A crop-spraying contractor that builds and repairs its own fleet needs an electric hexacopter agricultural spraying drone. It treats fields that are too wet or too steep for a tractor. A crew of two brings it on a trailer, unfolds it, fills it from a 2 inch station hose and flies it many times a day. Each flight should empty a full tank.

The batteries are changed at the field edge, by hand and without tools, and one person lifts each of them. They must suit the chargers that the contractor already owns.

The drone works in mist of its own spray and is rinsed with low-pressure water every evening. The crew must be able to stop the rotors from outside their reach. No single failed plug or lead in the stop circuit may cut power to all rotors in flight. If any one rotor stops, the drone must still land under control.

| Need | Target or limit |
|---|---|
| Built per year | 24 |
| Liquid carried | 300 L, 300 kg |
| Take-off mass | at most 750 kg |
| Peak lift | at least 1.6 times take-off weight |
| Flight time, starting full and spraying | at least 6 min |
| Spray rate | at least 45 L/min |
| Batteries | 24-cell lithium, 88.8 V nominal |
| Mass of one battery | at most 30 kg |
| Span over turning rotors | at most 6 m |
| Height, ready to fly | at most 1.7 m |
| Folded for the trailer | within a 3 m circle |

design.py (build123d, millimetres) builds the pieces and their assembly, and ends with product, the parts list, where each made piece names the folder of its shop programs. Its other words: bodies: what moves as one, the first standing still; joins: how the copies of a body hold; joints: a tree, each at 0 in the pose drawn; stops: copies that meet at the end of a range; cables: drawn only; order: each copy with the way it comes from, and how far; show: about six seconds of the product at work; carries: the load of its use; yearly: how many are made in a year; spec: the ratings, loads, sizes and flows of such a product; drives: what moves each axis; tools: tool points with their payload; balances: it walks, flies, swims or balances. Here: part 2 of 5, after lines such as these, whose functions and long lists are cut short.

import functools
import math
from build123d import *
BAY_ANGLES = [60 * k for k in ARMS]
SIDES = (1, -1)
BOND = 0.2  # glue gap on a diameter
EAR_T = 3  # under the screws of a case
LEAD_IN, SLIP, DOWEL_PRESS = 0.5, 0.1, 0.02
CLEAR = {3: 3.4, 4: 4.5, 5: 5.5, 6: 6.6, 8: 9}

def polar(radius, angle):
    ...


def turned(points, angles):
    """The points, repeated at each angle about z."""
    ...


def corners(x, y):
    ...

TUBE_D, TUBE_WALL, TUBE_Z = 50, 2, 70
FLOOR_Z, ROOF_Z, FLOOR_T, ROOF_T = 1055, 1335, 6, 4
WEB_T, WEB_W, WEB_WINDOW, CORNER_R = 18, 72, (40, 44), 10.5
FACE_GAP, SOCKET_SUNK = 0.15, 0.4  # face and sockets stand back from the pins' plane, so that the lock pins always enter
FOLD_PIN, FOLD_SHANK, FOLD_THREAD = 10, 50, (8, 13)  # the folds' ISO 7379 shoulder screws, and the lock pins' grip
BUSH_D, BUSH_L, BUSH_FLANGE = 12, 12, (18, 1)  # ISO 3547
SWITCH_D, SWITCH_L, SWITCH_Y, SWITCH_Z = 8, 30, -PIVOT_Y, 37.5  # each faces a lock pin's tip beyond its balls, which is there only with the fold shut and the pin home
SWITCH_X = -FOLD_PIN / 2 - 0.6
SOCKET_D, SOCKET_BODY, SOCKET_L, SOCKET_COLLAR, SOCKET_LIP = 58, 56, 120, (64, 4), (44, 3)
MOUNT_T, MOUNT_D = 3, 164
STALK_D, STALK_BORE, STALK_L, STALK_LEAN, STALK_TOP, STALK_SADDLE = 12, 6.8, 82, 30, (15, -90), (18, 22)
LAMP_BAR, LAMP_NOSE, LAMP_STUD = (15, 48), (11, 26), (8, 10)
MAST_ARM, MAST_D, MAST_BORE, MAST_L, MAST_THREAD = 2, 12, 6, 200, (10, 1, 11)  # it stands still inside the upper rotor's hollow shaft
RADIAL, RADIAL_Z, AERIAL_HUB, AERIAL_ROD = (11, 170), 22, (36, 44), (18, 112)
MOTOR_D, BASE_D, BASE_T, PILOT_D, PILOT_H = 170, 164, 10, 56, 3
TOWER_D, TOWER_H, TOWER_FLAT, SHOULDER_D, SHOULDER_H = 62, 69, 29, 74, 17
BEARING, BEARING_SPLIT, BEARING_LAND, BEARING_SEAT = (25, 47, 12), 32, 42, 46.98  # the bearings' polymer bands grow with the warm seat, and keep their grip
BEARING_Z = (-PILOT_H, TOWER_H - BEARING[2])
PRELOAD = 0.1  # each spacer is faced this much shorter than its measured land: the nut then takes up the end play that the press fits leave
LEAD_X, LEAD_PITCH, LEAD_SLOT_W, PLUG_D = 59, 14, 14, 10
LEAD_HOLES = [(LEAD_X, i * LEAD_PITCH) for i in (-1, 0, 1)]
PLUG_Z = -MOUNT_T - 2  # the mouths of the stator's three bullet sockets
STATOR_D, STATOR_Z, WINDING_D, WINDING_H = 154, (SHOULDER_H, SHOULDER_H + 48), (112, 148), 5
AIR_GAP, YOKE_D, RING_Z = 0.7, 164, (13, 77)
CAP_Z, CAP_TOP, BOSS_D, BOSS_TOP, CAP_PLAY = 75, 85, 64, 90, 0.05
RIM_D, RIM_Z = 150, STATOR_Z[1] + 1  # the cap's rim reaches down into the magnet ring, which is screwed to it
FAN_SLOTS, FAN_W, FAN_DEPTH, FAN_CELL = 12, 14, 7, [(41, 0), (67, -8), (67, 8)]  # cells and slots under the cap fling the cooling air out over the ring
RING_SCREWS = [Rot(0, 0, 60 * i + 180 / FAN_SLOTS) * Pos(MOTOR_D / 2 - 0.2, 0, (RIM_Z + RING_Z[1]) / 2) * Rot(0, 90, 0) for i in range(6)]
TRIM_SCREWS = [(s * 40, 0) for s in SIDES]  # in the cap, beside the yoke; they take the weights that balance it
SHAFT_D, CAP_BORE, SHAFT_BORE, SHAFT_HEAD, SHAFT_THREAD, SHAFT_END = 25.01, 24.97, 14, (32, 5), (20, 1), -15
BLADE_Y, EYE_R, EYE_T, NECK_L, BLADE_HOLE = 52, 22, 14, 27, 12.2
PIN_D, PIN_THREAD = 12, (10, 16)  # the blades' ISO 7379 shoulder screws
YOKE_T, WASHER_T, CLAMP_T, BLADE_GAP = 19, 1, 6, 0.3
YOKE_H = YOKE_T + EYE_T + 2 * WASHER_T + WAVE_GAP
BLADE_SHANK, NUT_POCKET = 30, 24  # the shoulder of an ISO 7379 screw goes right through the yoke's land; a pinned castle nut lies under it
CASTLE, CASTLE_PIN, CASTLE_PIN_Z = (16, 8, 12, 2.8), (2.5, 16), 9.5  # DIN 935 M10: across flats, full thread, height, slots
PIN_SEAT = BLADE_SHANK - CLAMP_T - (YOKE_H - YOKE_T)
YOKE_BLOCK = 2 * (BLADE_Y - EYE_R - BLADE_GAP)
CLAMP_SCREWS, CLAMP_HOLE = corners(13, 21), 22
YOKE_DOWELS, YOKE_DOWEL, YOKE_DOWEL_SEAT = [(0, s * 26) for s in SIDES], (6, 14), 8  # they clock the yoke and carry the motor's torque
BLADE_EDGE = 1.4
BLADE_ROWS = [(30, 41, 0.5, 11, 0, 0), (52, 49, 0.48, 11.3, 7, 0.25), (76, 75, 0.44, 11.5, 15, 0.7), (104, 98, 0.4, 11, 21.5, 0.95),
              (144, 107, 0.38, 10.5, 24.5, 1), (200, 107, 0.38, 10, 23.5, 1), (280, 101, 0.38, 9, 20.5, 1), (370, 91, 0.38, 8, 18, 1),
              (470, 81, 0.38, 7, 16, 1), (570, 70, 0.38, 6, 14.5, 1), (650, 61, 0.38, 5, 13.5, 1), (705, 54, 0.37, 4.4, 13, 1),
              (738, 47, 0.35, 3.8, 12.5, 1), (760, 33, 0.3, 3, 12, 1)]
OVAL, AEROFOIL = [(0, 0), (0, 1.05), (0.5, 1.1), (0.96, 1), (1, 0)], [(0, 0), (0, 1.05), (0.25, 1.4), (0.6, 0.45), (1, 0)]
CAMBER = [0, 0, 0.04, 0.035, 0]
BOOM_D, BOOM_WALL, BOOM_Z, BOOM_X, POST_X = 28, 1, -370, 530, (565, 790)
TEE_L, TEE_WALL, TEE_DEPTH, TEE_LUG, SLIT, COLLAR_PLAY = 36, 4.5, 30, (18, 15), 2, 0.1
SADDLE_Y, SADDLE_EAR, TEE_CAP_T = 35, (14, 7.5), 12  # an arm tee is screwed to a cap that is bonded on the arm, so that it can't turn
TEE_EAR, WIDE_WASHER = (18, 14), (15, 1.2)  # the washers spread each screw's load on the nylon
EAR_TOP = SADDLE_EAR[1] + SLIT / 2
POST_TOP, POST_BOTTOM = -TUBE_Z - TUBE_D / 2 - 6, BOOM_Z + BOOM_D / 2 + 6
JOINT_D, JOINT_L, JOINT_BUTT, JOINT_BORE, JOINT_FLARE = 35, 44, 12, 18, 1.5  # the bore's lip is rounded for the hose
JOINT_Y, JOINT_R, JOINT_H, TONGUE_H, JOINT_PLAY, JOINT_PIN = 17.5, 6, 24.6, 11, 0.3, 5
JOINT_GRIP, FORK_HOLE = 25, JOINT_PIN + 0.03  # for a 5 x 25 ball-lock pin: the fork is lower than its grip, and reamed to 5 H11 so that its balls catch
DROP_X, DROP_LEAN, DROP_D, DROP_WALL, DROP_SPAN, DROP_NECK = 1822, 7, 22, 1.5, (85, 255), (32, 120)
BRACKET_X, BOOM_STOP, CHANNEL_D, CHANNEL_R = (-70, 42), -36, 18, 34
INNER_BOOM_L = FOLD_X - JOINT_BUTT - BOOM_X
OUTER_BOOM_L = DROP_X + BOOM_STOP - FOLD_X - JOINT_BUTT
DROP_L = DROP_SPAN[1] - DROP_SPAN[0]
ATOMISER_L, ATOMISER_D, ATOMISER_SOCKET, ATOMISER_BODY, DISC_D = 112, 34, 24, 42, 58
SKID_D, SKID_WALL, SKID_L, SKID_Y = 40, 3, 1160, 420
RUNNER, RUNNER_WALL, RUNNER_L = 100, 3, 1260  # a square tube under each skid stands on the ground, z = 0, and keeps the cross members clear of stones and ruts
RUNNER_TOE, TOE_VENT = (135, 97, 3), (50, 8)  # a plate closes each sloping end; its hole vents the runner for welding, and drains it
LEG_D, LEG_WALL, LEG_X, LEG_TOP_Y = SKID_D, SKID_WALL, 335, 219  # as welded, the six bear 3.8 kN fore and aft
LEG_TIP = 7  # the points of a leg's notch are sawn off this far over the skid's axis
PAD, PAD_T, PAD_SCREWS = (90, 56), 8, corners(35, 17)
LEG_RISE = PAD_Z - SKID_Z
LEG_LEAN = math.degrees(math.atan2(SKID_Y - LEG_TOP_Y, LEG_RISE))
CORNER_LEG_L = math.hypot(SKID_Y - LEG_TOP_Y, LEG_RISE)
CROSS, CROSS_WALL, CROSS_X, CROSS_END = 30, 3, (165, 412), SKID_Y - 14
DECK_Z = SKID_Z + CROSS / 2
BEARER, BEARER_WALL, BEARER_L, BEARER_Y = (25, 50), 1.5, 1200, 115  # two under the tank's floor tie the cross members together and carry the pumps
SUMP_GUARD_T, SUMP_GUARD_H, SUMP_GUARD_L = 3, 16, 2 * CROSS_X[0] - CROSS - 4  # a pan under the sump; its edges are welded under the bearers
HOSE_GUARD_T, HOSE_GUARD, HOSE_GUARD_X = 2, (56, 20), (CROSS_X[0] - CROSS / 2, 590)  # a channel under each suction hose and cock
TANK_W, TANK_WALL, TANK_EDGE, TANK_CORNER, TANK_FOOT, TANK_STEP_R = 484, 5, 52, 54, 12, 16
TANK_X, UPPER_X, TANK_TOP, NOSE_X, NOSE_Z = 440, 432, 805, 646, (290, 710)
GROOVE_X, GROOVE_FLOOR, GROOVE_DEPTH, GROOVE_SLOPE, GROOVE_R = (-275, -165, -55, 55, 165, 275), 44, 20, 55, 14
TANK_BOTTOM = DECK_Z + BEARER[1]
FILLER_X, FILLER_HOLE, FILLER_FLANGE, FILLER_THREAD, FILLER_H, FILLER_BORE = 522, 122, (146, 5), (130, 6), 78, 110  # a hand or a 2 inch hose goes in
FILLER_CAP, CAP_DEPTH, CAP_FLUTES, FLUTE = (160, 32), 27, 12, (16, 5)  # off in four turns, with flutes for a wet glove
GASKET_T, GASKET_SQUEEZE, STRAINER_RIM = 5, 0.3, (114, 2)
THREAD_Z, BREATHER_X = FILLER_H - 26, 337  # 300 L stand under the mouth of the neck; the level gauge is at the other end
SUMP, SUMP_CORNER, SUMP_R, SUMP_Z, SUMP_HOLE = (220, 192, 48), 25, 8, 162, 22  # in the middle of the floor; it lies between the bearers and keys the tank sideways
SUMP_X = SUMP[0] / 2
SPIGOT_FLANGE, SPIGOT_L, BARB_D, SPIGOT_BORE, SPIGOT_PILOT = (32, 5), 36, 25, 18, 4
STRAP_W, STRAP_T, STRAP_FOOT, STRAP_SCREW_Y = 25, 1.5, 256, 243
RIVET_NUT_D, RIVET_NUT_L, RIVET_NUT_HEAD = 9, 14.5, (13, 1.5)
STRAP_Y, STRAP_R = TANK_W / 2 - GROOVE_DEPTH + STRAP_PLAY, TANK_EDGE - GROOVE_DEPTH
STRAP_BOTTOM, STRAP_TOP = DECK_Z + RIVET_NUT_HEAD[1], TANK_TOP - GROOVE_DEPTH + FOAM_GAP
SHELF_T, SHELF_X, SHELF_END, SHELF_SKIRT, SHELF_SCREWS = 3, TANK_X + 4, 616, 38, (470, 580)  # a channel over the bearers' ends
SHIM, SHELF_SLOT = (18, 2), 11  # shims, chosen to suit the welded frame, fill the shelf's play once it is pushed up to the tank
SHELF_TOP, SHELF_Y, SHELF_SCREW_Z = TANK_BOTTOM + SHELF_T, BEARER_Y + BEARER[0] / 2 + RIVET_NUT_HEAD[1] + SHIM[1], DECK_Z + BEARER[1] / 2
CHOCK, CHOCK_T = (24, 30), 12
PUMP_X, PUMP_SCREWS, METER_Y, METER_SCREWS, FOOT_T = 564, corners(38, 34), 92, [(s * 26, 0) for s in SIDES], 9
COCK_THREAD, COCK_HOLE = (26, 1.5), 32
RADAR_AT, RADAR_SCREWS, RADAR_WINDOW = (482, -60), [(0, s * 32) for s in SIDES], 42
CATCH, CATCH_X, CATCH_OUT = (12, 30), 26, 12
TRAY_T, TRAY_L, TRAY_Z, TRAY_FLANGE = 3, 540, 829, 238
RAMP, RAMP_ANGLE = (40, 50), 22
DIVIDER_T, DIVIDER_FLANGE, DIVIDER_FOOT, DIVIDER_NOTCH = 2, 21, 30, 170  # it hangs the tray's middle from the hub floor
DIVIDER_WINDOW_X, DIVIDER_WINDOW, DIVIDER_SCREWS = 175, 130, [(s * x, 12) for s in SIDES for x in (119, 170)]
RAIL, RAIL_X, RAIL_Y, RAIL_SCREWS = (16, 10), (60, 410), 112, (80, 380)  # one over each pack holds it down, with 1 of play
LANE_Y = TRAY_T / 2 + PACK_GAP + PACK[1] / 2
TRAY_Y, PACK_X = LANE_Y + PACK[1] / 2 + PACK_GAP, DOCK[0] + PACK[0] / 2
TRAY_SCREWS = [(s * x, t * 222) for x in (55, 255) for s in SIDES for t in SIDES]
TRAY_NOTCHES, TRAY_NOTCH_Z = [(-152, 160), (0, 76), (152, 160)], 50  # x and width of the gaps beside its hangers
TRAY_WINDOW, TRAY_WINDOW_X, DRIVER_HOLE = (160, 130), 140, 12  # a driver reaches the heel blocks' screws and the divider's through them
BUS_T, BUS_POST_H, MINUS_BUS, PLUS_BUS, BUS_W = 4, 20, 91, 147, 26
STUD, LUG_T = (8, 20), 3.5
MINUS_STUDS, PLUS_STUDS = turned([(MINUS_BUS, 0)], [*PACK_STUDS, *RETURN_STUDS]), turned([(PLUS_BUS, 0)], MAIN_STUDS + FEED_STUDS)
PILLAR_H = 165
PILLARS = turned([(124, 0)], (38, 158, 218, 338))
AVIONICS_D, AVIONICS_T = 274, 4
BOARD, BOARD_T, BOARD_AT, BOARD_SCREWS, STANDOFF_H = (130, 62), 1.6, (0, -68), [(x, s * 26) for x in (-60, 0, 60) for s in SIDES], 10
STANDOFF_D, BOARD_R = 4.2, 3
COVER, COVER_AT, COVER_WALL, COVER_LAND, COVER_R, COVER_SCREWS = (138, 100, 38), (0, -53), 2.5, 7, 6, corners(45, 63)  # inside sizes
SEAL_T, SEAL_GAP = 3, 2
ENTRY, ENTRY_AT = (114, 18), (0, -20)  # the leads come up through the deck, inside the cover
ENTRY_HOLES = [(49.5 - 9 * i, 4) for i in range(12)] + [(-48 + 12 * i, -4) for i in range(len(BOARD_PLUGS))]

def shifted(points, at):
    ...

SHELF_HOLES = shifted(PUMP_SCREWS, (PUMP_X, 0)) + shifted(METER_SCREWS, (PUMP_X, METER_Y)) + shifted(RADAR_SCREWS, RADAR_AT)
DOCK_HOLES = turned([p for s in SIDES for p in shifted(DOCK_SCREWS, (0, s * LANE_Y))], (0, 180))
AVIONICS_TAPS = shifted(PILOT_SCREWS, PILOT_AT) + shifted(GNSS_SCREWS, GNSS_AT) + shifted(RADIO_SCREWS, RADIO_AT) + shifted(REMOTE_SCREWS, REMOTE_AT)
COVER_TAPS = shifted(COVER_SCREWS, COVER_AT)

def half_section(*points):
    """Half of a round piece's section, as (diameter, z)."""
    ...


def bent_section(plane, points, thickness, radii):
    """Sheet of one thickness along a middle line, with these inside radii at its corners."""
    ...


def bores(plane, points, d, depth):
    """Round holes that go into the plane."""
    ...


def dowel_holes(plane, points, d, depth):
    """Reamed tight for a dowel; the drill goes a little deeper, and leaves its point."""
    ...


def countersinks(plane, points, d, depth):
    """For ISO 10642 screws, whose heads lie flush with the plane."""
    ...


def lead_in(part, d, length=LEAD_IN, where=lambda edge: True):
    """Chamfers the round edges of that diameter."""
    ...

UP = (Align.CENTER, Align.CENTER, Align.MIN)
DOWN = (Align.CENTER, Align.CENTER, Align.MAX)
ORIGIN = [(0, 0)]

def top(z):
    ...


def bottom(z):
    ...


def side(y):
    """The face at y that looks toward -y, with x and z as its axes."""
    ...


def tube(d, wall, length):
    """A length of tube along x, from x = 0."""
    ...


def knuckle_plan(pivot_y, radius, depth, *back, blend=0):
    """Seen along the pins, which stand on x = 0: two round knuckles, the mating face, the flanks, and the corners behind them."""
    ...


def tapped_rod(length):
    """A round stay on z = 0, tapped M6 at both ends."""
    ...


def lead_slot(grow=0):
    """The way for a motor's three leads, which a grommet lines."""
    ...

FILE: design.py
def make_stator():
    low, high = STATOR_Z
    with BuildPart() as stator:
        with BuildSketch(top(low)):
            Circle(STATOR_D / 2)
            with BuildSketch(mode=Mode.SUBTRACT):
                Circle(TOWER_D / 2 + 0.03)
                with Locations((0, TOWER_FLAT + 0.15)):
                    Rectangle(TOWER_D, 10, align=(Align.CENTER, Align.MIN), mode=Mode.SUBTRACT)
            with PolarLocations((SHOULDER_D + WINDING_D[0]) / 4, 8):
                Circle(6, mode=Mode.SUBTRACT)
        extrude(amount=high - low)
        inner, outer = WINDING_D
        for z, way in ((low, -1), (high, 1)):
            revolve(half_section((inner, z), (inner + 8, z + way * WINDING_H), (outer - 8, z + way * WINDING_H), (outer, z)), Axis.Z)
        with Locations(*[(x, y, low) for x, y in LEAD_HOLES]):  # the leads plug in here, so a motor comes off without them
            Cylinder(PLUG_D / 2, low - PLUG_Z, align=DOWN)
    return stator.part


def make_magnet_ring():
    inside = STATOR_D + 2 * AIR_GAP
    with BuildPart() as ring:
        revolve(half_section((YOKE_D, RING_Z[0]), (MOTOR_D, RING_Z[0]), (MOTOR_D, RING_Z[1]), (YOKE_D, RING_Z[1]), (YOKE_D, STATOR_Z[1]),
                             (inside, STATOR_Z[1]), (inside, STATOR_Z[0]), (YOKE_D, STATOR_Z[0])), Axis.Z)
        for screw in RING_SCREWS:
            countersinks(Plane(screw), ORIGIN, 4, MOTOR_D - YOKE_D)
    return ring.part


CAP_RECESS = [(BEARING_SPLIT - 1, TOWER_H), (BEARING_SPLIT - 1, CAP_Z), (RIM_D, CAP_Z), (RIM_D, RIM_Z)]
CAP_BELOW = [(YOKE_D - 1, RIM_Z), (YOKE_D - CAP_PLAY, RIM_Z + 1), (YOKE_D - CAP_PLAY, RING_Z[1]), (MOTOR_D, RING_Z[1])]
CAP_ABOVE = [(MOTOR_D, CAP_TOP - 1), (MOTOR_D - 2, CAP_TOP), (BOSS_D, CAP_TOP), (BOSS_D, BOSS_TOP - 1), (BOSS_D - 2, BOSS_TOP)]
CAP_INSIDE = [(CAP_BORE + 1, BOSS_TOP), (CAP_BORE, BOSS_TOP - 0.5), (CAP_BORE, TOWER_H + 0.5), (CAP_BORE + 1, TOWER_H)]


def fan_cell():
    with BuildSketch() as cell:
        Polygon(*FAN_CELL, align=None)
        offset(amount=FAN_W / 2)
        SlotCenterPoint((MOTOR_D / 2, 0), FAN_CELL[0], FAN_W)
    return cell.sketch


def make_rotor_cap():
    cell = fan_cell()
    with BuildPart() as cap:
        revolve(half_section(*CAP_RECESS, *CAP_BELOW, *CAP_ABOVE, *CAP_INSIDE), Axis.Z)
        with BuildSketch(top(CAP_Z + FAN_DEPTH)):
            with PolarLocations(0, FAN_SLOTS):
                add(cell)
        extrude(amount=RIM_Z - CAP_Z - FAN_DEPTH, mode=Mode.SUBTRACT)
        for screw in RING_SCREWS:
            bores(Plane(screw), ORIGIN, 4, (MOTOR_D - RIM_D) / 2 + 1)
        bores(top(BOSS_TOP), CLAMP_SCREWS, 6, BOSS_TOP - CAP_Z)
        bores(top(CAP_TOP), TRIM_SCREWS, 4, CAP_TOP - CAP_Z)
        dowel_holes(top(BOSS_TOP), YOKE_DOWELS, YOKE_DOWEL[0], YOKE_DOWEL_SEAT)
    return cap.part


SHAFT_TOP, SEAT_END = BOSS_TOP + SHAFT_HEAD[1], BEARING_Z[0] + 2


def shaft_outside(seat=SHAFT_D):
    d = SHAFT_THREAD[0]
    return [(d - 2, SHAFT_END), (d, SHAFT_END + 1), (d, SEAT_END - 3.3), (d - 1.6, SEAT_END - 2.5), (d - 1.6, SEAT_END), (SHAFT_D - 1, SEAT_END),
            (seat, SEAT_END + 1 + seat - SHAFT_D), (seat, BOSS_TOP), (SHAFT_HEAD[0] - 0.05, BOSS_TOP), (SHAFT_HEAD[0] - 0.05, SHAFT_TOP - 1), (SHAFT_HEAD[0] - 2, SHAFT_TOP)]


def make_rotor_shaft():
    with BuildPart() as shaft:
        revolve(half_section((SHAFT_BORE, SHAFT_END), *shaft_outside(), (SHAFT_BORE, SHAFT_TOP)), Axis.Z)
    return shaft.part


SLEEVE_D, SLEEVE_BORE, SLEEVE_L = 30, BEARING[0] + 0.2, BEARING_Z[1] - BEARING_Z[0] - BEARING[2] - PRELOAD


def make_bearing_spacer():
    with BuildPart() as sleeve:
        revolve(half_section((SLEEVE_BORE, 0), (SLEEVE_D, 0), (SLEEVE_D, SLEEVE_L), (SLEEVE_BORE, SLEEVE_L)), Axis.Z)
    return sleeve.part


PIVOTS = [(0, s * BLADE_Y) for s in SIDES]


def yoke_outline():
    with BuildSketch() as outline:
        RectangleRounded(2 * EYE_R, 2 * (BLADE_Y + 16), 14)
    return outline.sketch


def make_blade_yoke():
    with BuildPart() as yoke:
        extrude(yoke_outline(), amount=YOKE_T)
        Box(2 * EYE_R, YOKE_BLOCK, YOKE_H, align=UP)  # its two ends stop the blades
        bores(bottom(0), ORIGIN, SHAFT_HEAD[0], SHAFT_HEAD[1] + 1)
        bores(top(YOKE_H), ORIGIN, CLAMP_HOLE, YOKE_H)
        bores(top(YOKE_H), CLAMP_SCREWS, CLEAR[6], YOKE_H)
        bores(top(YOKE_T), PIVOTS, PIN_D, PIN_SEAT)
        with BuildSketch():  # the nuts' pockets are open at the ends, for their pins
            with Locations(*[(0, s * (BLADE_Y + NUT_POCKET)) for s in SIDES]):
                SlotCenterToCenter(2 * NUT_POCKET, NUT_POCKET, rotation=90)
        extrude(amount=YOKE_T - PIN_SEAT, mode=Mode.SUBTRACT)
        bores(bottom(0), YOKE_DOWELS, YOKE_DOWEL[0] + SLIP, YOKE_DOWEL_SEAT)
        lead_in(yoke, SHAFT_HEAD[0], where=lambda e: e.center().Z < 1)
        lead_in(yoke, PIN_D, where=lambda e: e.center().Z > YOKE_T - 1)
    return yoke.part


def make_clamp_plate():
    with BuildPart() as plate:
        extrude(yoke_outline(), amount=CLAMP_T)
        for points, d in ((ORIGIN, CLAMP_HOLE), (CLAMP_SCREWS, CLEAR[6]), (PIVOTS, PIN_D)):
            bores(top(CLAMP_T), points, d, CLAMP_T)
        lead_in(plate, PIN_D, where=lambda e: e.center().Z > 1)
    return plate.part


def blade_section(row):
    """The upper and the lower curve, each from the leading edge to the blunt trailing edge."""
    x, chord, ahead, thickness, pitch, foil = row
    curves = []
    for s in SIDES:
        points = []
        for oval, wing, camber in zip(OVAL, AEROFOIL, CAMBER):
            along, height = (a + foil * (b - a) for a, b in zip(oval, wing))
            y, rise = polar((ahead - along) * chord, pitch)
            points.append((x, y, rise + foil * camber * chord + s * height * thickness / 2 - (s < 0) * BLADE_EDGE * along ** 3))
        curves.append(Edge.make_bezier(*points))
    return Face(Wire([*curves, Edge.make_line(curves[0] @ 1, curves[1] @ 1)]))


def blade_root():
    """The laminate is wound round a steel bush, which is not drawn apart"""
    with BuildPart() as root:
        with BuildSketch():
            Circle(EYE_R)
            Rectangle(NECK_L, 2 * EYE_R, align=(Align.MIN, Align.CENTER))
        extrude(amount=EYE_T / 2, both=True, taper=3)
        extrude(blade_section(BLADE_ROWS[0]), amount=10, dir=(-1, 0, 0))
        bores(top(EYE_T / 2), ORIGIN, BLADE_HOLE, EYE_T)
    return root.part


def blade_span():
    with BuildPart() as span:
        loft([blade_section(row) for row in BLADE_ROWS])
    return span.part


def make_left_blade():
    """Turns anticlockwise, seen from above."""
    with BuildPart() as blade:
        add([blade_root(), blade_span()])
    return blade.part


def make_right_blade():
    with BuildPart() as blade:
        add(mirror(make_left_blade(), Plane.XZ, mode=Mode.PRIVATE))
    return blade.part


# ---------------------------------------------------------------- spray booms


def make_inner_boom():
    return tube(BOOM_D, BOOM_WALL, INNER_BOOM_L)


def make_outer_boom():
    return tube(BOOM_D, BOOM_WALL, OUTER_BOOM_L)


def make_boom_post():
    return tube(BOOM_D, BOOM_WALL, POST_TOP - POST_BOTTOM)


def make_drop_tube():
    with BuildPart() as piece:
        add(tube(DROP_D, DROP_WALL, DROP_L))
        bores(top(DROP_D / 2), [(DROP_L - ATOMISER_SOCKET / 2, 0)], CLEAR[5], DROP_D / 2)  # the atomiser's screw reaches into it
    return piece.part


def lug_z(d):
    """Height of a collar's clamp screw over the axis of its tube."""
    return d / 2 + TEE_WALL + 7


def clamp_lugs(d, x, length):
    """Two lugs on top of a collar, with the slit between them and the screw's hole."""
    with Locations((x, 0, d / 2)):
        Box(TEE_LUG[0], TEE_LUG[1], lug_z(d) - d / 2, align=UP)
    with Locations((x, 0, lug_z(d))):
        Cylinder(TEE_LUG[0] / 2, TEE_LUG[1], rotation=(90, 0, 0))
    with Locations((x, 0, 0)):
        Box(length, SLIT, 2 * d, align=UP, mode=Mode.SUBTRACT)
    bores(side(-TEE_LUG[1] / 2), [(x, lug_z(d))], CLEAR[5], TEE_LUG[1])


def tee(d):
    """A collar along x, with a socket for a post below."""
    seat = d / 2 + 6
    with BuildPart() as piece:
        Cylinder(d / 2 + TEE_WALL, TEE_L + 4, rotation=(0, 90, 0))
        Cylinder(TEE_L / 2, seat + TEE_DEPTH, align=DOWN)
        bores(top(-seat), ORIGIN, BOOM_D + BOND, TEE_DEPTH)
        lead_in(piece, BOOM_D + BOND, 0.8, lambda e: e.center().Z < -seat - 1)
    return piece.part


SADDLE_SCREWS = [(0, s * SADDLE_Y) for s in SIDES]


def make_arm_tee():
    """The lower half of a clamp round the arm tube; two screws draw it to its cap across the slit."""
    with BuildPart() as piece:
        add(tee(TUBE_D))
        with BuildSketch():
            SlotCenterToCenter(2 * SADDLE_Y, TEE_EAR[0], rotation=90)
        extrude(amount=-TEE_EAR[1])
        bores(Plane.YZ.offset(TEE_L), ORIGIN, TUBE_D, 2 * TEE_L)
        bores(top(0), SADDLE_SCREWS, CLEAR[5], TEE_EAR[1])
        split(bisect_by=top(-SLIT / 2), keep=Keep.BOTTOM)
    return piece.part


def make_tee_cap():
    with BuildPart() as cap:
        with BuildSketch() as outline:
            Circle(TUBE_D / 2 + TEE_WALL)
            Rectangle(2 * SADDLE_Y + SADDLE_EAR[0], 2 * EAR_TOP)
            fillet([v for v in outline.vertices() if abs(v.Y - EAR_TOP) < 0.01], 2)
            Circle((TUBE_D + COLLAR_PLAY) / 2, mode=Mode.SUBTRACT)
            split(bisect_by=side(SLIT / 2), keep=Keep.BOTTOM)
        extrude(amount=TEE_CAP_T)
        bores(side(SLIT / 2), [(y, TEE_CAP_T / 2) for _, y in SADDLE_SCREWS], 5, SADDLE_EAR[1])
    return cap.part


def make_boom_tee():
    with BuildPart() as piece:
        add(tee(BOOM_D))
        clamp_lugs(BOOM_D, 0, 2 * TEE_L)
        bores(Plane.YZ.offset(TEE_L), ORIGIN, BOOM_D + COLLAR_PLAY, 2 * TEE_L)
    return piece.part


def make_boom_knuckle():
    """Both halves are alike: a fork on +y, a tongue on -y."""
    notch = JOINT_R + JOINT_PLAY
    with BuildPart() as knuckle:
        extrude(knuckle_plan(JOINT_Y, JOINT_R, JOINT_BUTT, (-2 * JOINT_BUTT, JOINT_BORE / 2)), amount=JOINT_H / 2, both=True)
        with BuildSketch(Plane.YZ.offset(-FACE_GAP)):
            Circle(JOINT_D / 2)
        extrude(amount=FACE_GAP - JOINT_L)
        with Locations((-notch, JOINT_Y - notch - 0.5, 0)):
            Box(30, 30, TONGUE_H + 2 * JOINT_PLAY, align=(Align.MIN, Align.MIN, Align.CENTER), mode=Mode.SUBTRACT)
        with Locations(*[(-notch, notch + 0.5 - JOINT_Y, s * (TONGUE_H / 2 + 10)) for s in SIDES]):
            Box(30, 30, 20, align=(Align.MIN, Align.MAX, Align.CENTER), mode=Mode.SUBTRACT)
        bores(Plane.YZ, ORIGIN, JOINT_BORE, JOINT_L)
        fillet([e for e in knuckle.edges().filter_by(GeomType.CIRCLE) if abs(2 * e.radius - JOINT_BORE) < 0.01 and e.center().X > -1], JOINT_FLARE)
        bores(Plane.YZ.offset(-JOINT_BUTT), ORIGIN, BOOM_D + BOND, JOINT_L)
        bores(top(JOINT_H / 2), [(0, JOINT_Y)], FORK_HOLE, JOINT_H)
        bores(top(JOINT_H / 2), [(0, -JOINT_Y)], JOINT_PIN + JOINT_PLAY, JOINT_H)
        lead_in(knuckle, BOOM_D + BOND, 0.8, lambda e: e.center().X < 1 - JOINT_L)
    return knuckle.part


DROP = Rot(0, DROP_LEAN, 0)  # the drop tube hangs along -z of this frame
BRACKET_LUG_X = BRACKET_X[0] + 14


def make_nozzle_bracket():
    """Its origin is where the axes of boom and drop tube cross; a curved channel leads hose and lead from one to the other."""
    with BuildPart() as bracket:
        with BuildSketch(Plane.YZ.offset(BRACKET_X[0])):
            Circle(BOOM_D / 2 + TEE_WALL)
        extrude(amount=BRACKET_X[1] - BRACKET_X[0])
        with BuildSketch(Plane(DROP)):
            Circle(DROP_NECK[0] / 2)
        extrude(amount=-DROP_NECK[1])
        with BuildSketch(Plane.XZ):
            Polygon((-52, 0), (-48, -55), (-14, -88), (-4, -80), (34, 0), align=None)
        extrude(amount=13, both=True)
        clamp_lugs(BOOM_D, BRACKET_LUG_X, 28)
        bores(Plane.YZ.offset(BOOM_STOP), ORIGIN, BOOM_D + COLLAR_PLAY, 40)
        bores(Plane.YZ.offset(BRACKET_X[1]), ORIGIN, BOOM_D, 36)
        bores(Plane(DROP).offset(-DROP_SPAN[0]), ORIGIN, DROP_D + BOND, DROP_NECK[1])
        with BuildLine() as channel:
            FilletPolyline((BRACKET_X[0], 0, 0), (0, 0, 0), (DROP * Pos(0, 0, -DROP_NECK[1])).position, radius=CHANNEL_R)
        with BuildSketch(Plane.YZ.offset(BRACKET_X[0])):
            Circle(CHANNEL_D / 2)
        sweep(path=channel.line, mode=Mode.SUBTRACT)
    return bracket.part


# ---------------------------------------------------------------- skid frame and tank


def make_skid():
    return tube(SKID_D, SKID_WALL, SKID_L)


def make_runner():
    """z = 0 is its top; its ends are sawn at 45 degrees, so that it slides."""
    with BuildPart() as runner:
        with BuildSketch(Plane.YZ):
            with Locations((0, -RUNNER / 2)):
                RectangleRounded(RUNNER, RUNNER, RUNNER_WALL)
                Rectangle(RUNNER - 2 * RUNNER_WALL, RUNNER - 2 * RUNNER_WALL, mode=Mode.SUBTRACT)
        extrude(amount=RUNNER_L / 2, both=True)
        for s in SIDES:
            split(bisect_by=Plane((s * RUNNER_L / 2, 0, 0), z_dir=(-s, 0, 1)))
    return runner.part


def make_runner_toe():
    """z = 0 lies on the runner's sawn end, and +x points down along it."""
    long, wide, thick = RUNNER_TOE
    with BuildPart() as toe:
        with BuildSketch():
            Rectangle(long, wide)
        extrude(amount=thick)
        bores(top(thick), [(TOE_VENT[0], 0)], TOE_VENT[1], thick)
    return toe.part


def leg(length, lean):
    """Along x from the skid's axis, notched for the skid, which runs along z."""
    with BuildPart() as piece:
        add(tube(LEG_D, LEG_WALL, length + LEG_D))
        split(bisect_by=Plane.YZ.offset(LEG_TIP))
        Cylinder(SKID_D / 2, 2 * LEG_D, mode=Mode.SUBTRACT)
        split(bisect_by=Plane((length, 0, 0), z_dir=(*polar(1, -lean), 0)), keep=Keep.BOTTOM)
    return piece.part


def make_middle_leg():
    return leg(LEG_RISE, 0)


def make_corner_leg():
    return leg(CORNER_LEG_L, LEG_LEAN)


def make_leg_pad():
    with BuildPart() as pad:
        with BuildSketch():
            RectangleRounded(*PAD, 8)
        extrude(amount=PAD_T)
        bores(top(PAD_T), PAD_SCREWS, 6, PAD_T)
        bores(top(PAD_T), ORIGIN, 12, PAD_T)  # vents the leg
    return pad.part


def make_cross_member():
    with BuildPart() as member:
        with BuildSketch(Plane.XZ):
            Rectangle(CROSS, CROSS)
            Rectangle(CROSS - 2 * CROSS_WALL, CROSS - 2 * CROSS_WALL, mode=Mode.SUBTRACT)
        extrude(amount=CROSS_END, both=True)
        bores(Plane.YZ.offset(CROSS / 2), [(s * SKID_Y, 0) for s in SIDES], SKID_D, CROSS)
        bores(top(CROSS / 2), [(0, s * STRAP_SCREW_Y) for s in SIDES], RIVET_NUT_D, CROSS_WALL)  # they also vent it for welding
    return member.part


BEARER_NUTS = [(s * x, 0) for s in SIDES for x in SHELF_SCREWS]


def make_tank_bearer():
    with BuildPart() as bearer:
        with BuildSketch(Plane.YZ):
            RectangleRounded(*BEARER, BEARER_WALL)
            Rectangle(BEARER[0] - 2 * BEARER_WALL, BEARER[1] - 2 * BEARER_WALL, mode=Mode.SUBTRACT)
        extrude(amount=BEARER_L / 2, both=True)
        bores(side(-BEARER[0] / 2), BEARER_NUTS, RIVET_NUT_D, BEARER_WALL)
    return bearer.part


def sump_guard_line():
    low = DECK_Z - SUMP_GUARD_H + SUMP_GUARD_T / 2
    return [(-BEARER_Y, DECK_Z), (-BEARER_Y, low), (BEARER_Y, low), (BEARER_Y, DECK_Z)]


def make_sump_guard():  # open at both ends, so that it drains
    with BuildPart() as guard:
        extrude(bent_section(Plane.YZ, sump_guard_line(), SUMP_GUARD_T, [SUMP_GUARD_T] * 2), amount=SUMP_GUARD_L / 2, both=True, dir=(1, 0, 0))
    return guard.part


def hose_guard_line():
    y, high = HOSE_GUARD[0] / 2, DECK_Z + HOSE_GUARD_T / 2
    return [(-y, high - HOSE_GUARD[1]), (-y, high), (y, high), (y, high - HOSE_GUARD[1])]


def make_hose_guard():
    """Lies across two cross members, with its flanges notched for them."""
    start, end = HOSE_GUARD_X
    with BuildPart() as guard:
        extrude(bent_section(Plane.YZ.offset(start), hose_guard_line(), HOSE_GUARD_T, [HOSE_GUARD_T] * 2), amount=end - start, dir=(1, 0, 0))
        with Locations(*[(x, s * (HOSE_GUARD[0] / 2 + 6), DECK_Z) for x in CROSS_X for s in SIDES]):
            Box(CROSS + 2, 20, 3 * HOSE_GUARD[1], mode=Mode.SUBTRACT)
    return guard.part


def make_tank_chock():
    """Stands on a pump shelf, over a bearer, and keeps the tank from sliding lengthwise."""
    long, high = CHOCK
    with BuildPart() as chock:
        with BuildSketch():
            Polygon((0, 0), (long, 0), (long, high / 3), (long / 3, high), (0, high), align=None)
        extrude(amount=CHOCK_T)
    return chock.part


TANK_BELOW = TANK_BOTTOM - 80  # the walls and their grooves are drawn on to here, then cut off at the floor, which stays smooth and drains


def groove_ring(wall):
    """What a groove takes away, all round the tank, one wall in from its outside."""
    floor = GROOVE_FLOOR / 2 + wall * math.tan(math.radians(GROOVE_SLOPE / 2))
    mouth = floor + (GROOVE_DEPTH + 2) / math.tan(math.radians(GROOVE_SLOPE))
    low, high = TANK_W / 2 - wall - GROOVE_DEPTH, TANK_W / 2 - wall + 2
    middle = (TANK_BELOW + TANK_TOP) / 2
    with BuildPart(mode=Mode.PRIVATE) as ring:
        with BuildSketch(Plane.YZ, mode=Mode.PRIVATE) as girth:
            with Locations((0, middle)):
                RectangleRounded(TANK_W, TANK_TOP - TANK_BELOW, TANK_EDGE)
        with BuildSketch(top(middle)):
            Polygon((-floor, low), (floor, low), (mouth, high), (-mouth, high), align=None)
        sweep(path=girth.sketch.wire())
    return ring.part

@functools.cache
def tank_body(wall):
    """The tank's outside, or, one wall in from that, its inside."""
    half = [(TANK_X - wall, TANK_BELOW + wall), (TANK_X - wall, NOSE_Z[0] + wall), (NOSE_X - wall, NOSE_Z[0] + wall),
            (NOSE_X - wall, NOSE_Z[1] - wall), (UPPER_X - wall, NOSE_Z[1] - wall), (UPPER_X - wall, TANK_TOP - wall)]
    radii = [TANK_CORNER - wall, TANK_STEP_R + wall, TANK_CORNER - wall, TANK_CORNER - wall, TANK_STEP_R + wall, TANK_CORNER - wall]
    floor = TANK_BOTTOM + wall
    with BuildPart() as body:
        with BuildSketch(Plane.XZ) as profile:
            Polygon(*half, *[(-x, z) for x, z in reversed(half)], align=None)
            for corner, radius in zip(half, radii):
                fillet([v for v in profile.vertices() if math.dist((abs(v.X), v.Y), corner) < 0.01], radius)
        extrude(amount=TANK_W / 2 - wall, both=True)
        fillet([e for f in body.faces().filter_by(Axis.Y) for e in f.edges()], TANK_EDGE - wall)
        with Locations(*[(x, 0, 0) for x in GROOVE_X]):
            add(groove_ring(wall), mode=Mode.SUBTRACT)
        for depth, radius in ((wall, GROOVE_R - wall), (wall + GROOVE_DEPTH, GROOVE_R + wall)):
            rims = [e for e in body.edges() if e.bounding_box().size.X < 0.01 and abs(e.center().X) < GROOVE_X[-1] + GROOVE_FLOOR]
            fillet([e for e in rims if abs(e.center().Y - TANK_W / 2 + depth) < 0.01 and e.geom_type == GeomType.LINE], radius)
        split(bisect_by=top(floor))
        fillet(body.faces().sort_by(Axis.Z)[0].edges(), TANK_FOOT - wall)
        with BuildSketch(top(floor)):
            RectangleRounded(SUMP[0] - 2 * wall, SUMP[1] - 2 * wall, SUMP_CORNER - wall)
        extrude(amount=-SUMP[2])
        fillet(body.faces().sort_by(Axis.Z)[0].edges(), SUMP_R - wall)
        fillet([e for e in body.edges() if abs(e.center().Z - floor) < 0.01 and abs(e.center().X) <= SUMP_X and abs(e.center().Y) <= SUMP[1] / 2], TANK_WALL + wall)
    return body.part


def make_tank():
    with BuildPart() as tank:
        add(tank_body(0))
        add(tank_body(TANK_WALL), mode=Mode.SUBTRACT)
        bores(top(NOSE_Z[1]), [(FILLER_X, 0)], FILLER_HOLE, 2 * TANK_WALL)
        bores(top(TANK_TOP), [(s * BREATHER_X, 0) for s in SIDES], SUMP_HOLE, 2 * TANK_WALL)
        bores(Plane.YZ.offset(SUMP_X), [(0, SUMP_Z)], SUMP_HOLE, 2 * SUMP_X)
    return tank.part


THREAD_ROOT = FILLER_THREAD[0] - 8
NECK_OUTSIDE = [(FILLER_HOLE - 1.2, -SPIGOT_PILOT), (FILLER_HOLE - 0.2, 0.5 - SPIGOT_PILOT), (FILLER_HOLE - 0.2, 0), (FILLER_FLANGE[0], 0), FILLER_FLANGE,
                (THREAD_ROOT, FILLER_FLANGE[1]), (THREAD_ROOT, THREAD_Z), (FILLER_THREAD[0], THREAD_Z + 4),
                (FILLER_THREAD[0], FILLER_H - 3), (FILLER_THREAD[0] - 6, FILLER_H)]
NECK_INSIDE = [(STRAINER_RIM[0] + 0.5, FILLER_H), (STRAINER_RIM[0] + 0.5, FILLER_H - STRAINER_RIM[1]), (FILLER_BORE, FILLER_H - STRAINER_RIM[1]), (FILLER_BORE, -SPIGOT_PILOT)]


def make_filler_neck():
    with BuildPart() as neck:
        revolve(half_section(*NECK_OUTSIDE, *NECK_INSIDE), Axis.Z)
    return neck.part


LID_OUTSIDE = [(FILLER_CAP[0] - 2, 0), (FILLER_CAP[0], 1), (FILLER_CAP[0], FILLER_CAP[1] - 2), (FILLER_CAP[0] - 4, FILLER_CAP[1])]
LID_RELIEF, LID_THREAD = FILLER_THREAD[0] + 1, CAP_DEPTH - 10
LID_INSIDE = [(0, FILLER_CAP[1]), (0, CAP_DEPTH), (LID_RELIEF, CAP_DEPTH), (LID_RELIEF, LID_THREAD), (FILLER_THREAD[0], LID_THREAD), (FILLER_THREAD[0], 0)]
FLUTE_R = (FILLER_CAP[0] + FLUTE[0]) / 2 - FLUTE[1]


def make_filler_cap():
    with BuildPart() as cap:
        revolve(half_section(*LID_OUTSIDE, *LID_INSIDE), Axis.Z)
        with PolarLocations(FLUTE_R, CAP_FLUTES):
            Cylinder(FLUTE[0] / 2, FILLER_CAP[1], align=UP, mode=Mode.SUBTRACT)
    return cap.part


def make_cap_gasket():  # closed-cell EPDM sponge, which a hand squeezes tight
    with BuildPart() as gasket:
        Cylinder(LID_RELIEF / 2 + 0.2, GASKET_T, align=UP)
        bores(top(GASKET_T), ORIGIN, FILLER_BORE + 2, GASKET_T)
    return gasket.part


SPIGOT_OUTSIDE = [(SUMP_HOLE - 1.2, -SPIGOT_PILOT), (SUMP_HOLE - 0.2, 0.5 - SPIGOT_PILOT), (SUMP_HOLE - 0.2, 0), (SPIGOT_FLANGE[0], 0), SPIGOT_FLANGE,
                  (BARB_D, SPIGOT_FLANGE[1]), (BARB_D, SPIGOT_L - 11), (BARB_D + 2, SPIGOT_L - 8), (BARB_D - 2, SPIGOT_L)]


def make_sump_spigot():  # takes a 25 mm hose
    with BuildPart() as spigot:
        revolve(half_section(*SPIGOT_OUTSIDE, (SPIGOT_BORE, SPIGOT_L), (SPIGOT_BORE, -SPIGOT_PILOT)), Axis.Z)
    return spigot.part


def strap_line():
    y, low, high = STRAP_Y + STRAP_T / 2, STRAP_BOTTOM + STRAP_T / 2, STRAP_TOP + STRAP_T / 2
    return [(-STRAP_FOOT, low), (-y, low), (-y, high), (y, high), (y, low), (STRAP_FOOT, low)]


STRAP_RADII = [2, STRAP_R, STRAP_R, 2]


def make_tank_strap():
    with BuildPart() as strap:
        extrude(bent_section(Plane.YZ, strap_line(), STRAP_T, STRAP_RADII), amount=STRAP_W / 2, both=True, dir=(1, 0, 0))
        bores(top(STRAP_BOTTOM + STRAP_T), [(0, s * STRAP_SCREW_Y) for s in SIDES], CLEAR[6], STRAP_T)
    return strap.part


def shelf_line():
    y, high = SHELF_Y + SHELF_T / 2, SHELF_TOP - SHELF_T / 2
    return [(-y, high - SHELF_SKIRT), (-y, high), (y, high), (y, high - SHELF_SKIRT)]


def make_pump_shelf():
    with BuildPart() as shelf:
        extrude(bent_section(Plane.YZ.offset(SHELF_X), shelf_line(), SHELF_T, [SHELF_T] * 2), amount=SHELF_END - SHELF_X, dir=(1, 0, 0))
        for points, d in ((SHELF_HOLES, CLEAR[5]), ([RADAR_AT], RADAR_WINDOW), ([(PUMP_X, 0)], COCK_HOLE)):
            bores(top(SHELF_TOP), points, d, SHELF_T)
        with BuildSketch(Plane.XZ):
            with Locations(*[(x, SHELF_SCREW_Z) for x in SHELF_SCREWS]):
                SlotOverall(SHELF_SLOT, CLEAR[6])
        extrude(amount=SHELF_Y + SHELF_T, both=True, mode=Mode.SUBTRACT)
    return shelf.part


# ---------------------------------------------------------------- packs and electrics


def tray_line():
    y, low, high = TRAY_Y + TRAY_T / 2, TRAY_Z - TRAY_T / 2, FLOOR_Z - FLOOR_T - TRAY_T / 2
    return [(-TRAY_FLANGE, high), (-y, high), (-y, low), (y, low), (y, high), (TRAY_FLANGE, high)]


def ramp_line():
    """A lip that leads a pack up into its lane, from the end of the tray's floor."""
    low, back = TRAY_Z - TRAY_T / 2, 1.5 * TRAY_T * math.tan(math.radians(RAMP_ANGLE / 2))
    corner = (TRAY_L / 2 + back, low)
    return [(TRAY_L / 2 - 10, low), corner, *shifted([polar(back + RAMP[0], -RAMP_ANGLE)], corner)]


def tray_channel():
    with BuildPart() as tray:
        extrude(bent_section(Plane.YZ, tray_line(), TRAY_T, [TRAY_T] * 4), amount=TRAY_L / 2, both=True, dir=(1, 0, 0))
        with BuildSketch(Plane.XZ):
            for x, width in TRAY_NOTCHES:
                with Locations((x, TRAY_Z + TRAY_NOTCH_Z)):
                    RectangleRounded(width, 300, 15, align=(Align.CENTER, Align.MIN))
        extrude(amount=TRAY_FLANGE, both=True, mode=Mode.SUBTRACT)
        with BuildSketch(top(TRAY_Z)):
            with Locations(*corners(TRAY_WINDOW_X, LANE_Y)):
                RectangleRounded(*TRAY_WINDOW, 30)
            with Locations(*corners(PACK_X + CATCH_X, LANE_Y)):  # each pack's catch springs into a slot
                RectangleRounded(CATCH[0] + 1, CATCH[1] + 8, 1)
        extrude(amount=-TRAY_T, mode=Mode.SUBTRACT)
        bores(top(FLOOR_Z - FLOOR_T), TRAY_SCREWS, CLEAR[6], TRAY_T)
        bores(top(TRAY_Z), DOCK_HOLES, CLEAR[6], TRAY_T)
        bores(top(TRAY_Z), DIVIDER_SCREWS, DRIVER_HOLE, TRAY_T)
    return tray.part


def make_pack_tray():
    with BuildPart() as tray:
        add(tray_channel())
        for s in SIDES:
            ramp = extrude(bent_section(side(s * LANE_Y), ramp_line(), TRAY_T, [TRAY_T]), amount=RAMP[1] / 2, both=True, dir=(0, 1, 0))
            mirror(ramp, Plane.YZ)
    return tray.part


def divider_line():
    high = FLOOR_Z - FLOOR_T - DIVIDER_T / 2
    return [(0, TRAY_Z), (0, high), (DIVIDER_FLANGE, high)]


def make_pack_divider():
    """A wall between the two lanes, welded to the tray and screwed to the hub floor; the packs' leads rise through its notch."""
    low, high = TRAY_Z + DIVIDER_FOOT, FLOOR_Z - FLOOR_T
    with BuildPart() as divider:
        extrude(bent_section(Plane.YZ, divider_line(), DIVIDER_T, [DIVIDER_T]), amount=TRAY_L / 2, both=True, dir=(1, 0, 0))
        with BuildSketch(Plane.XZ):
            with Locations((0, low)):
                RectangleRounded(DIVIDER_NOTCH, 300, 15, align=(Align.CENTER, Align.MIN))
            with Locations(*[(s * DIVIDER_WINDOW_X, (TRAY_Z + high) / 2) for s in SIDES]):
                RectangleRounded(DIVIDER_WINDOW, high - low - DIVIDER_FOOT, 15)
        extrude(amount=2 * DIVIDER_FLANGE, both=True, mode=Mode.SUBTRACT)
        bores(top(high), DIVIDER_SCREWS, CLEAR[6], DIVIDER_T)
    return divider.part


RAIL_LEAD = 55  # its outer end is cut at this angle, and leads the pack in


def make_pack_rail():
    """z = 0 lies against the hub floor."""
    (start, end), (wide, thick) = RAIL_X, RAIL
    run = thick / 2 * math.tan(math.radians(RAIL_LEAD))
    with BuildPart() as rail:
        with BuildSketch(Plane.XZ):
            Polygon((start, -thick), (end - run, -thick), (end + run, 0), (start, 0), align=None)
        extrude(amount=wide / 2, both=True)
        countersinks(bottom(0.5 - thick), [(x, 0) for x in RAIL_SCREWS], 4, thick)
    return rail.part


def bus_ring(radius, studs):
    with BuildPart() as ring:
        with BuildSketch():
            Circle(radius + BUS_W / 2)
            Circle(radius - BUS_W / 2, mode=Mode.SUBTRACT)
        extrude(amount=BUS_T)
        bores(top(BUS_T), turned([(radius, 0)], BAY_ANGLES), CLEAR[6], BUS_T)
        bores(top(BUS_T), studs, STUD[0], BUS_T)
    return ring.part


def make_plus_bus():
    return bus_ring(PLUS_BUS, PLUS_STUDS)


def make_minus_bus():
    return bus_ring(MINUS_BUS, MINUS_STUDS)


def make_deck_pillar():
    return tapped_rod(PILLAR_H)


def make_avionics_deck():
    with BuildPart() as deck:
        with BuildSketch():
            Circle(AVIONICS_D / 2)
            with Locations(ENTRY_AT):
                RectangleRounded(*ENTRY, 4, mode=Mode.SUBTRACT)
        extrude(amount=AVIONICS_T)
        for points, d in ((PILLARS, CLEAR[6]), (AVIONICS_TAPS + COVER_TAPS, 4), (shifted(BOARD_SCREWS, BOARD_AT), STANDOFF_D)):
            bores(top(AVIONICS_T), points, d, AVIONICS_T)
    return deck.part


def cover_outline(grow):
    with BuildSketch() as outline:
        RectangleRounded(COVER[0] + 2 * grow, COVER[1] + 2 * grow, COVER_R + grow)
    return outline.sketch


def make_board_cover():
    """Sealed with paint. Its four feet stand on the deck, and set the seal's squeeze."""
    high, foot = COVER[2] + COVER_WALL, 5.5
    with BuildPart() as cover:
        extrude(cover_outline(COVER_WALL), amount=high)
        fillet(cover.edges().group_by(Axis.Z)[-1], 2 * COVER_WALL)
        extrude(cover_outline(COVER_LAND), amount=SEAL_GAP + 4)
        with BuildSketch():
            with Locations(*[(x, 0) for x, _ in COVER_SCREWS[:2]]):
                SlotCenterToCenter(2 * COVER_SCREWS[0][1], 2 * foot, rotation=90)
        extrude(amount=SEAL_GAP + 4)
        extrude(cover_outline(COVER_LAND + 0.5), amount=SEAL_GAP, mode=Mode.SUBTRACT)
        extrude(cover_outline(0), amount=COVER[2], mode=Mode.SUBTRACT)
        bores(top(high), COVER_SCREWS, CLEAR[4], high)
    return cover.part


def make_cover_seal():  # closed-cell EPDM sponge
    with BuildPart() as seal:
        extrude(cover_outline(COVER_LAND), amount=SEAL_T)
        extrude(cover_outline(0), amount=SEAL_T, mode=Mode.SUBTRACT)
    return seal.part


def make_interlock_board():
    with BuildPart() as board:
        with BuildSketch():
            RectangleRounded(*BOARD, BOARD_R)
        extrude(amount=BOARD_T)
        bores(top(BOARD_T), BOARD_SCREWS, 3.2, BOARD_T)
    return board.part


# ---------------------------------------------------------------- standard parts and bought units


def key_socket(z, across, depth):
    with BuildSketch(top(z)) as hexagon:
        RegularPolygon(across / 2, 6, major_radius=False)
    return hexagon.sketch.moved(Pos(0, 0, -depth))


def socket_screw(d, length):
    head, key = {3: (5.5, 2.5), 4: (7, 3), 5: (8.5, 4), 6: (10, 5), 8: (13, 6)}[d]
    with BuildPart() as screw:
        revolve(half_section((0, -length), (0.8 * d, -length), (d, 0.1 * d - length), (d, 0), (head, 0), (head, 0.9 * d), (0.9 * head, d), (0, d)), Axis.Z)
        extrude(key_socket(d, key, 0.55 * d), amount=d, mode=Mode.SUBTRACT)
    return screw.part


def button_screw(d, length):
    head, key = {4: (7.6, 2.5), 5: (9.5, 3), 6: (10.5, 4), 8: (14, 5)}[d]
    high = 0.55 * d
    with BuildPart() as screw:
        with BuildSketch(Plane.XZ):
            with BuildLine():
                Polyline((0.62 * key, high), (0, high), (0, -length), (0.4 * d, -length), (d / 2, 0.1 * d - length), (d / 2, 0), (head / 2, 0), (head / 2, 0.15 * high))
                RadiusArc((head / 2, 0.15 * high), (0.62 * key, high), -0.6 * head)
            make_face()
        revolve(axis=Axis.Z)
        extrude(key_socket(high, key, 0.6 * high), amount=d, mode=Mode.SUBTRACT)
    return screw.part


def countersunk_screw(d, length):  # ISO 10642; z = 0 is the top of its head
    with BuildPart() as screw:
        revolve(half_section((0, -length), (0.8 * d, -length), (d, 0.1 * d - length), (d, -0.62 * d), (2.24 * d, 0), (0, 0)), Axis.Z)
        extrude(key_socket(0, 0.625 * d, 0.4 * d), amount=d, mode=Mode.SUBTRACT)
    return screw.part


def nut(d, across, high, collar=0):
    with BuildPart() as piece:
        extrude(key_socket(0, across, 0), amount=high)
        corner = across / math.cos(math.pi / 6) + 0.1
        bevel = 0.4 * (corner - across)
        revolve(half_section((0, 0), (across - 0.1, 0), (corner, bevel), (corner, high - bevel), (across - 0.1, high), (0, high)), Axis.Z, mode=Mode.INTERSECT)
        if collar:
            revolve(half_section((0, high), (0.94 * across, high), (0.8 * across, high + collar), (0, high + collar)), Axis.Z)
        bores(top(high + collar), ORIGIN, d, high + collar)
    return piece.part


def lock_nut(d):
    return nut(d, *{5: (8, 4.7, 1.5), 6: (10, 5.2, 1.8), 8: (13, 6.8, 2.4), 10: (16, 8.4, 3)}[d])


def make_castle_nut():
    across, full, high, slot = CASTLE
    with BuildPart() as piece:
        add(nut(PIN_THREAD[0], across, high))
        with Locations(*[Rot(0, 0, a) * Pos(0, 0, full) for a in (30, 90, 150)]):
            Box(2 * across, slot, high, align=UP, mode=Mode.SUBTRACT)
    return piece.part


def washer_screw(d, length):
    """Its wide washer is captive; z = 0 is the washer's underside."""
    wide, thick = WIDE_WASHER
    with BuildPart() as screw:
        with Locations((0, 0, thick)):
            add(socket_screw(d, length))
        Cylinder(wide / 2, thick, align=UP)
    return screw.part


def washer_nut(plain, d, wide, thick):
    """Its washer is captive; z = 0 is the washer's underside."""
    with BuildPart() as piece:
        with Locations((0, 0, thick)):
            add(plain)
        add(ring(d, wide, thick))
    return piece.part


def round_part(*points):
    with BuildPart() as piece:
        revolve(half_section(*points), Axis.Z)
    return piece.part


def ring(bore, d, high):
    return round_part((bore, 0), (d, 0), (d, high), (bore, high))


def dowel(d, length):  # ISO 2338
    return round_part((0, 0), (0.8 * d, 0), (d, 0.1 * d), (d, length - 0.1 * d), (0.8 * d, length), (0, length))


SHAFT_NUT = (32, 9.6)


def make_shaft_nut():
    bore, (d, high) = SHAFT_THREAD[0], SHAFT_NUT
    with BuildPart() as piece:
        revolve(half_section((bore, 0), (d - 3, 0), (d, 1), (d, 6), (d - 5, 6), (d - 6, high), (bore, high)), Axis.Z)
        with PolarLocations(d / 2, 4):
            Box(5, 4, high, align=UP, mode=Mode.SUBTRACT)
    return piece.part


def make_fold_bush():
    d, end = BUSH_D + 0.04, BUSH_FLANGE[1] - BUSH_L
    return round_part((FOLD_PIN, BUSH_FLANGE[1]), BUSH_FLANGE, (BUSH_FLANGE[0], 0), (d, 0), (d, end + 0.6), (d - 0.6, end), (FOLD_PIN, end))


def lock_pin(d, grip, knob):
    """A ball-lock pin; z = 0 is the face under its knob. The two balls that stand out behind its grip are left off"""
    return round_part((0, -grip - d), (0.8 * d, -grip - d), (d - 0.05, -grip - 0.9 * d), (d - 0.05, 0), (0.7 * knob, 0), (0.55 * knob, 0.35 * knob),
                      (knob, 0.5 * knob), (knob, 0.7 * knob), (0.35 * knob, 0.75 * knob), (0.35 * knob, 0.85 * knob), (0, 0.85 * knob))


def shoulder_screw(d, shank, thread_size):  # ISO 7379
    (head, high, key), core, end = {10: (16, 7, 5), 12: (18, 9, 6)}[d], thread_size[0], -shank - thread_size[1]
    with BuildPart() as screw:
        revolve(half_section((0, end), (core, end), (core, -shank), (d - 0.03, -shank), (d - 0.03, 0), (head, 0), (head, high - 1), (head - 2, high), (0, high)), Axis.Z)
        extrude(key_socket(high, key, key - 1), amount=key, mode=Mode.SUBTRACT)
    return screw.part


def make_blade_screw():
    with BuildPart() as screw:
        add(shoulder_screw(PIN_D, BLADE_SHANK, PIN_THREAD))
        bores(side(-PIN_D), [(0, -BLADE_SHANK - CASTLE_PIN_Z)], CASTLE_PIN[0] - DOWEL_PRESS, 2 * PIN_D)
    return screw.part


def make_shim():
    """It is pushed up round a screw that has been started."""
    size, thick = SHIM
    with BuildPart() as shim:
        with BuildSketch():
            RectangleRounded(size, size, 2)
            SlotCenterPoint((0, -size), (0, 0), CLEAR[6], mode=Mode.SUBTRACT)
        extrude(amount=thick)
    return shim.part


def grommet(hole, bore):
    return round_part((bore, -4), (hole - 1, -4), (hole + 2, -1.5), (hole + 2, 0), (hole, 0), (hole, FLOOR_T), (hole + 6, FLOOR_T), (hole + 6, FLOOR_T + 2), (bore, FLOOR_T + 2))


def mouth_bush(d, wall, bore):
    """Guards the cables where they leave a tube; z = 0 is the tube's end."""
    grip = d - 2 * wall + 0.8
    return round_part((bore, -5), (grip - 1.5, -5), (grip, -4), (grip, 0), (d, 0), (d, 2), (bore, 2))


def make_socket_grommet():
    """Sits on a socket's lip, flush with its face; the leads bend over it when the arm is folded."""
    hole, lip = SOCKET_LIP
    return round_part((hole - 4, lip), (hole - 2, SOCKET_SUNK), (hole + 2.4, SOCKET_SUNK), (hole + 0.4, SOCKET_SUNK + 1), (hole + 0.4, lip),
                      (hole + 1.8, lip), (hole + 1.8, lip + 1.5), (hole - 1, lip + 4), (hole - 4, lip + 4))


def make_rivet_nut():  # the bulge that setting raises under the wall is left off
    head, high = RIVET_NUT_HEAD
    return round_part((6, -RIVET_NUT_L), (RIVET_NUT_D, -RIVET_NUT_L), (RIVET_NUT_D, 0), (head, 0), (head, high), (6, high))


def make_motor_grommet():
    """Lines the slot through motor plate and base; z = 0 is the plate's underside."""
    with BuildPart() as piece:
        extrude(lead_slot(0.6), amount=MOUNT_T + BASE_T)
        extrude(lead_slot(3), amount=-2)
        bores(top(MOUNT_T + BASE_T), LEAD_HOLES, PLUG_D - 0.3, 2 * BASE_T)
    return piece.part


def make_cable_entry():
    """A rubber plate with a membrane for each lead; z = 0 is the deck's underside."""
    with BuildPart() as entry:
        for grow, low, high in ((4, -2, 0), (0.6, 0, AVIONICS_T), (8, AVIONICS_T, AVIONICS_T + 2)):
            with BuildSketch(top(low)):
                RectangleRounded(ENTRY[0] + grow, ENTRY[1] + grow, 4 + grow / 2)
            extrude(amount=high - low)
        bores(top(AVIONICS_T + 2), ENTRY_HOLES, 4, 2 * AVIONICS_T)
    return entry.part


FITTING_H = 13


def make_tank_fitting():  # the breather and the level gauge; they pass under the pack tray, between its ramps
    return round_part((0, -SPIGOT_PILOT), *SPIGOT_OUTSIDE[:4], (SPIGOT_FLANGE[0], FITTING_H - 2), (SPIGOT_FLANGE[0] - 4, FITTING_H), (0, FITTING_H))


def make_lamp():
    """One lens looks outward and one to each side; z = 0 is the shoulder under its hollow stud."""
    (d, long), (nose, reach), (stud, high) = LAMP_BAR, LAMP_NOSE, LAMP_STUD
    with BuildPart() as lamp:
        with Locations((0, 0, -d / 2 - 1)):
            Cylinder(d / 2, long, rotation=(90, 0, 0))
            Cylinder(nose / 2, reach, rotation=(0, 90, 0), align=UP)
        fillet([e for f in lamp.faces().filter_by(GeomType.PLANE) for e in f.edges()], nose / 3)
        Cylinder(STALK_D / 2, d / 2, align=DOWN)
        Cylinder(stud / 2, high, align=UP)
    return lamp.part


def make_stop_aerial():
    """A rod over a cross of four radials; z = 0 is the mouth of its socket."""
    (hub, high), (rod, tall), (d, _, deep) = AERIAL_HUB, AERIAL_ROD, MAST_THREAD
    with BuildPart() as aerial:
        revolve(half_section((d, 0), (hub - 8, 0), (hub, 8), (hub, high - 8), (rod, high), (rod - 3, tall - 2), (rod - 7, tall), (0, tall), (0, deep + 2), (d, deep + 2)), Axis.Z)
        with Locations((0, 0, RADIAL_Z)):
            for turn in ((90, 0, 0), (0, 90, 0)):
                Cylinder(RADIAL[0] / 2, RADIAL[1], rotation=turn)
    return aerial.part


def make_pin_switch():
    """An M8 case that faces +z, set by its thread, with its lock nut behind the flange."""
    seat = WEB_T + SWITCH_X
    return round_part((0, 0), (SWITCH_D, 0), (SWITCH_D, -seat), (13, -seat), (13, -seat - 4), (SWITCH_D - 1, -seat - 4), (SWITCH_D - 1, -SWITCH_L), (0, -SWITCH_L))


WHIP_L = 110


def make_whip():
    return round_part((0, 16), (6, 16), (6, 0), (13, 0), (13, -18), (8, -26), (6, -WHIP_L), (0, -WHIP_L))


def make_atomiser():
    """z = 0 is the end of the drop tube."""
    with BuildPart() as body:
        revolve(half_section((DROP_D + 0.2, ATOMISER_SOCKET), (ATOMISER_D, ATOMISER_SOCKET), (ATOMISER_D, -4), (ATOMISER_BODY, -34), (ATOMISER_BODY, 22 - ATOMISER_L),
                             (DISC_D - 4, 12 - ATOMISER_L), (DISC_D - 4, -ATOMISER_L), (8.1, -ATOMISER_L), (8.1, 30 - ATOMISER_L), (0, 30 - ATOMISER_L), (0, 0), (DROP_D + 0.2, 0)), Axis.Z)
        bores(Plane.YZ.offset(ATOMISER_D / 2), [(0, ATOMISER_SOCKET / 2)], 5, 10)
    return body.part


def make_atomiser_disc():
    return round_part((0, 30 - ATOMISER_L), (8, 30 - ATOMISER_L), (8, -ATOMISER_L - 1), (DISC_D - 8, -ATOMISER_L - 1), (DISC_D, -ATOMISER_L - 4),
                      (DISC_D, -ATOMISER_L - 10), (DISC_D - 18, -ATOMISER_L - 15), (0, -ATOMISER_L - 15))


def cased_unit(size, ears, screw, studs=()):
    """A potted case that stands on z = 0, with an ear for each screw and its terminals and sockets on top."""
    with BuildPart() as unit:
        with BuildSketch():
            RectangleRounded(*size[:2], 5)
        extrude(amount=size[2])
        with BuildSketch():
            SlotCenterPoint((0, 0), ears[0], 2.6 * screw)
        extrude(amount=EAR_T)
        bores(top(EAR_T), ears, CLEAR[screw], EAR_T)
        if studs:
            with Locations(*[(x, y, size[2]) for x, y in studs]):
                Cylinder(5, 4, align=UP)
    return unit.part


PHASE_STUDS, DC_STUDS, THROTTLE_PORT = [(-43, y) for y in (-17, 0, 17)], [(-22, y) for y in (-17, 17)], (-22, 0)
BOX_STUDS = [*corners(28, 16), (0, -12), (0, 12)]  # the last two are a contactor's coil and its auxiliary contact
CONTACTOR_H, CONVERTER_H = 56, 38
PILOT, PILOT_PORTS = (90, 58, 24), [(x, y) for y in (-21, -7, 7, 21) for x in range(-36, 37, 12)]
GNSS, RADIO, REMOTE, SMALL_PORTS = (46, 50, 18), (36, 46, 16), (60, 36, 18), [(0, -14), (0, 0), (0, 14)]
REMOTE_PORTS = [(x, 0) for x in (-21, 21, 7, -7)]  # its two break contacts, its supply with the arming contact, its aerial
ESC_FAN, ESC_FAN_X, FIN_H = (60, 60, 15), 22, 20
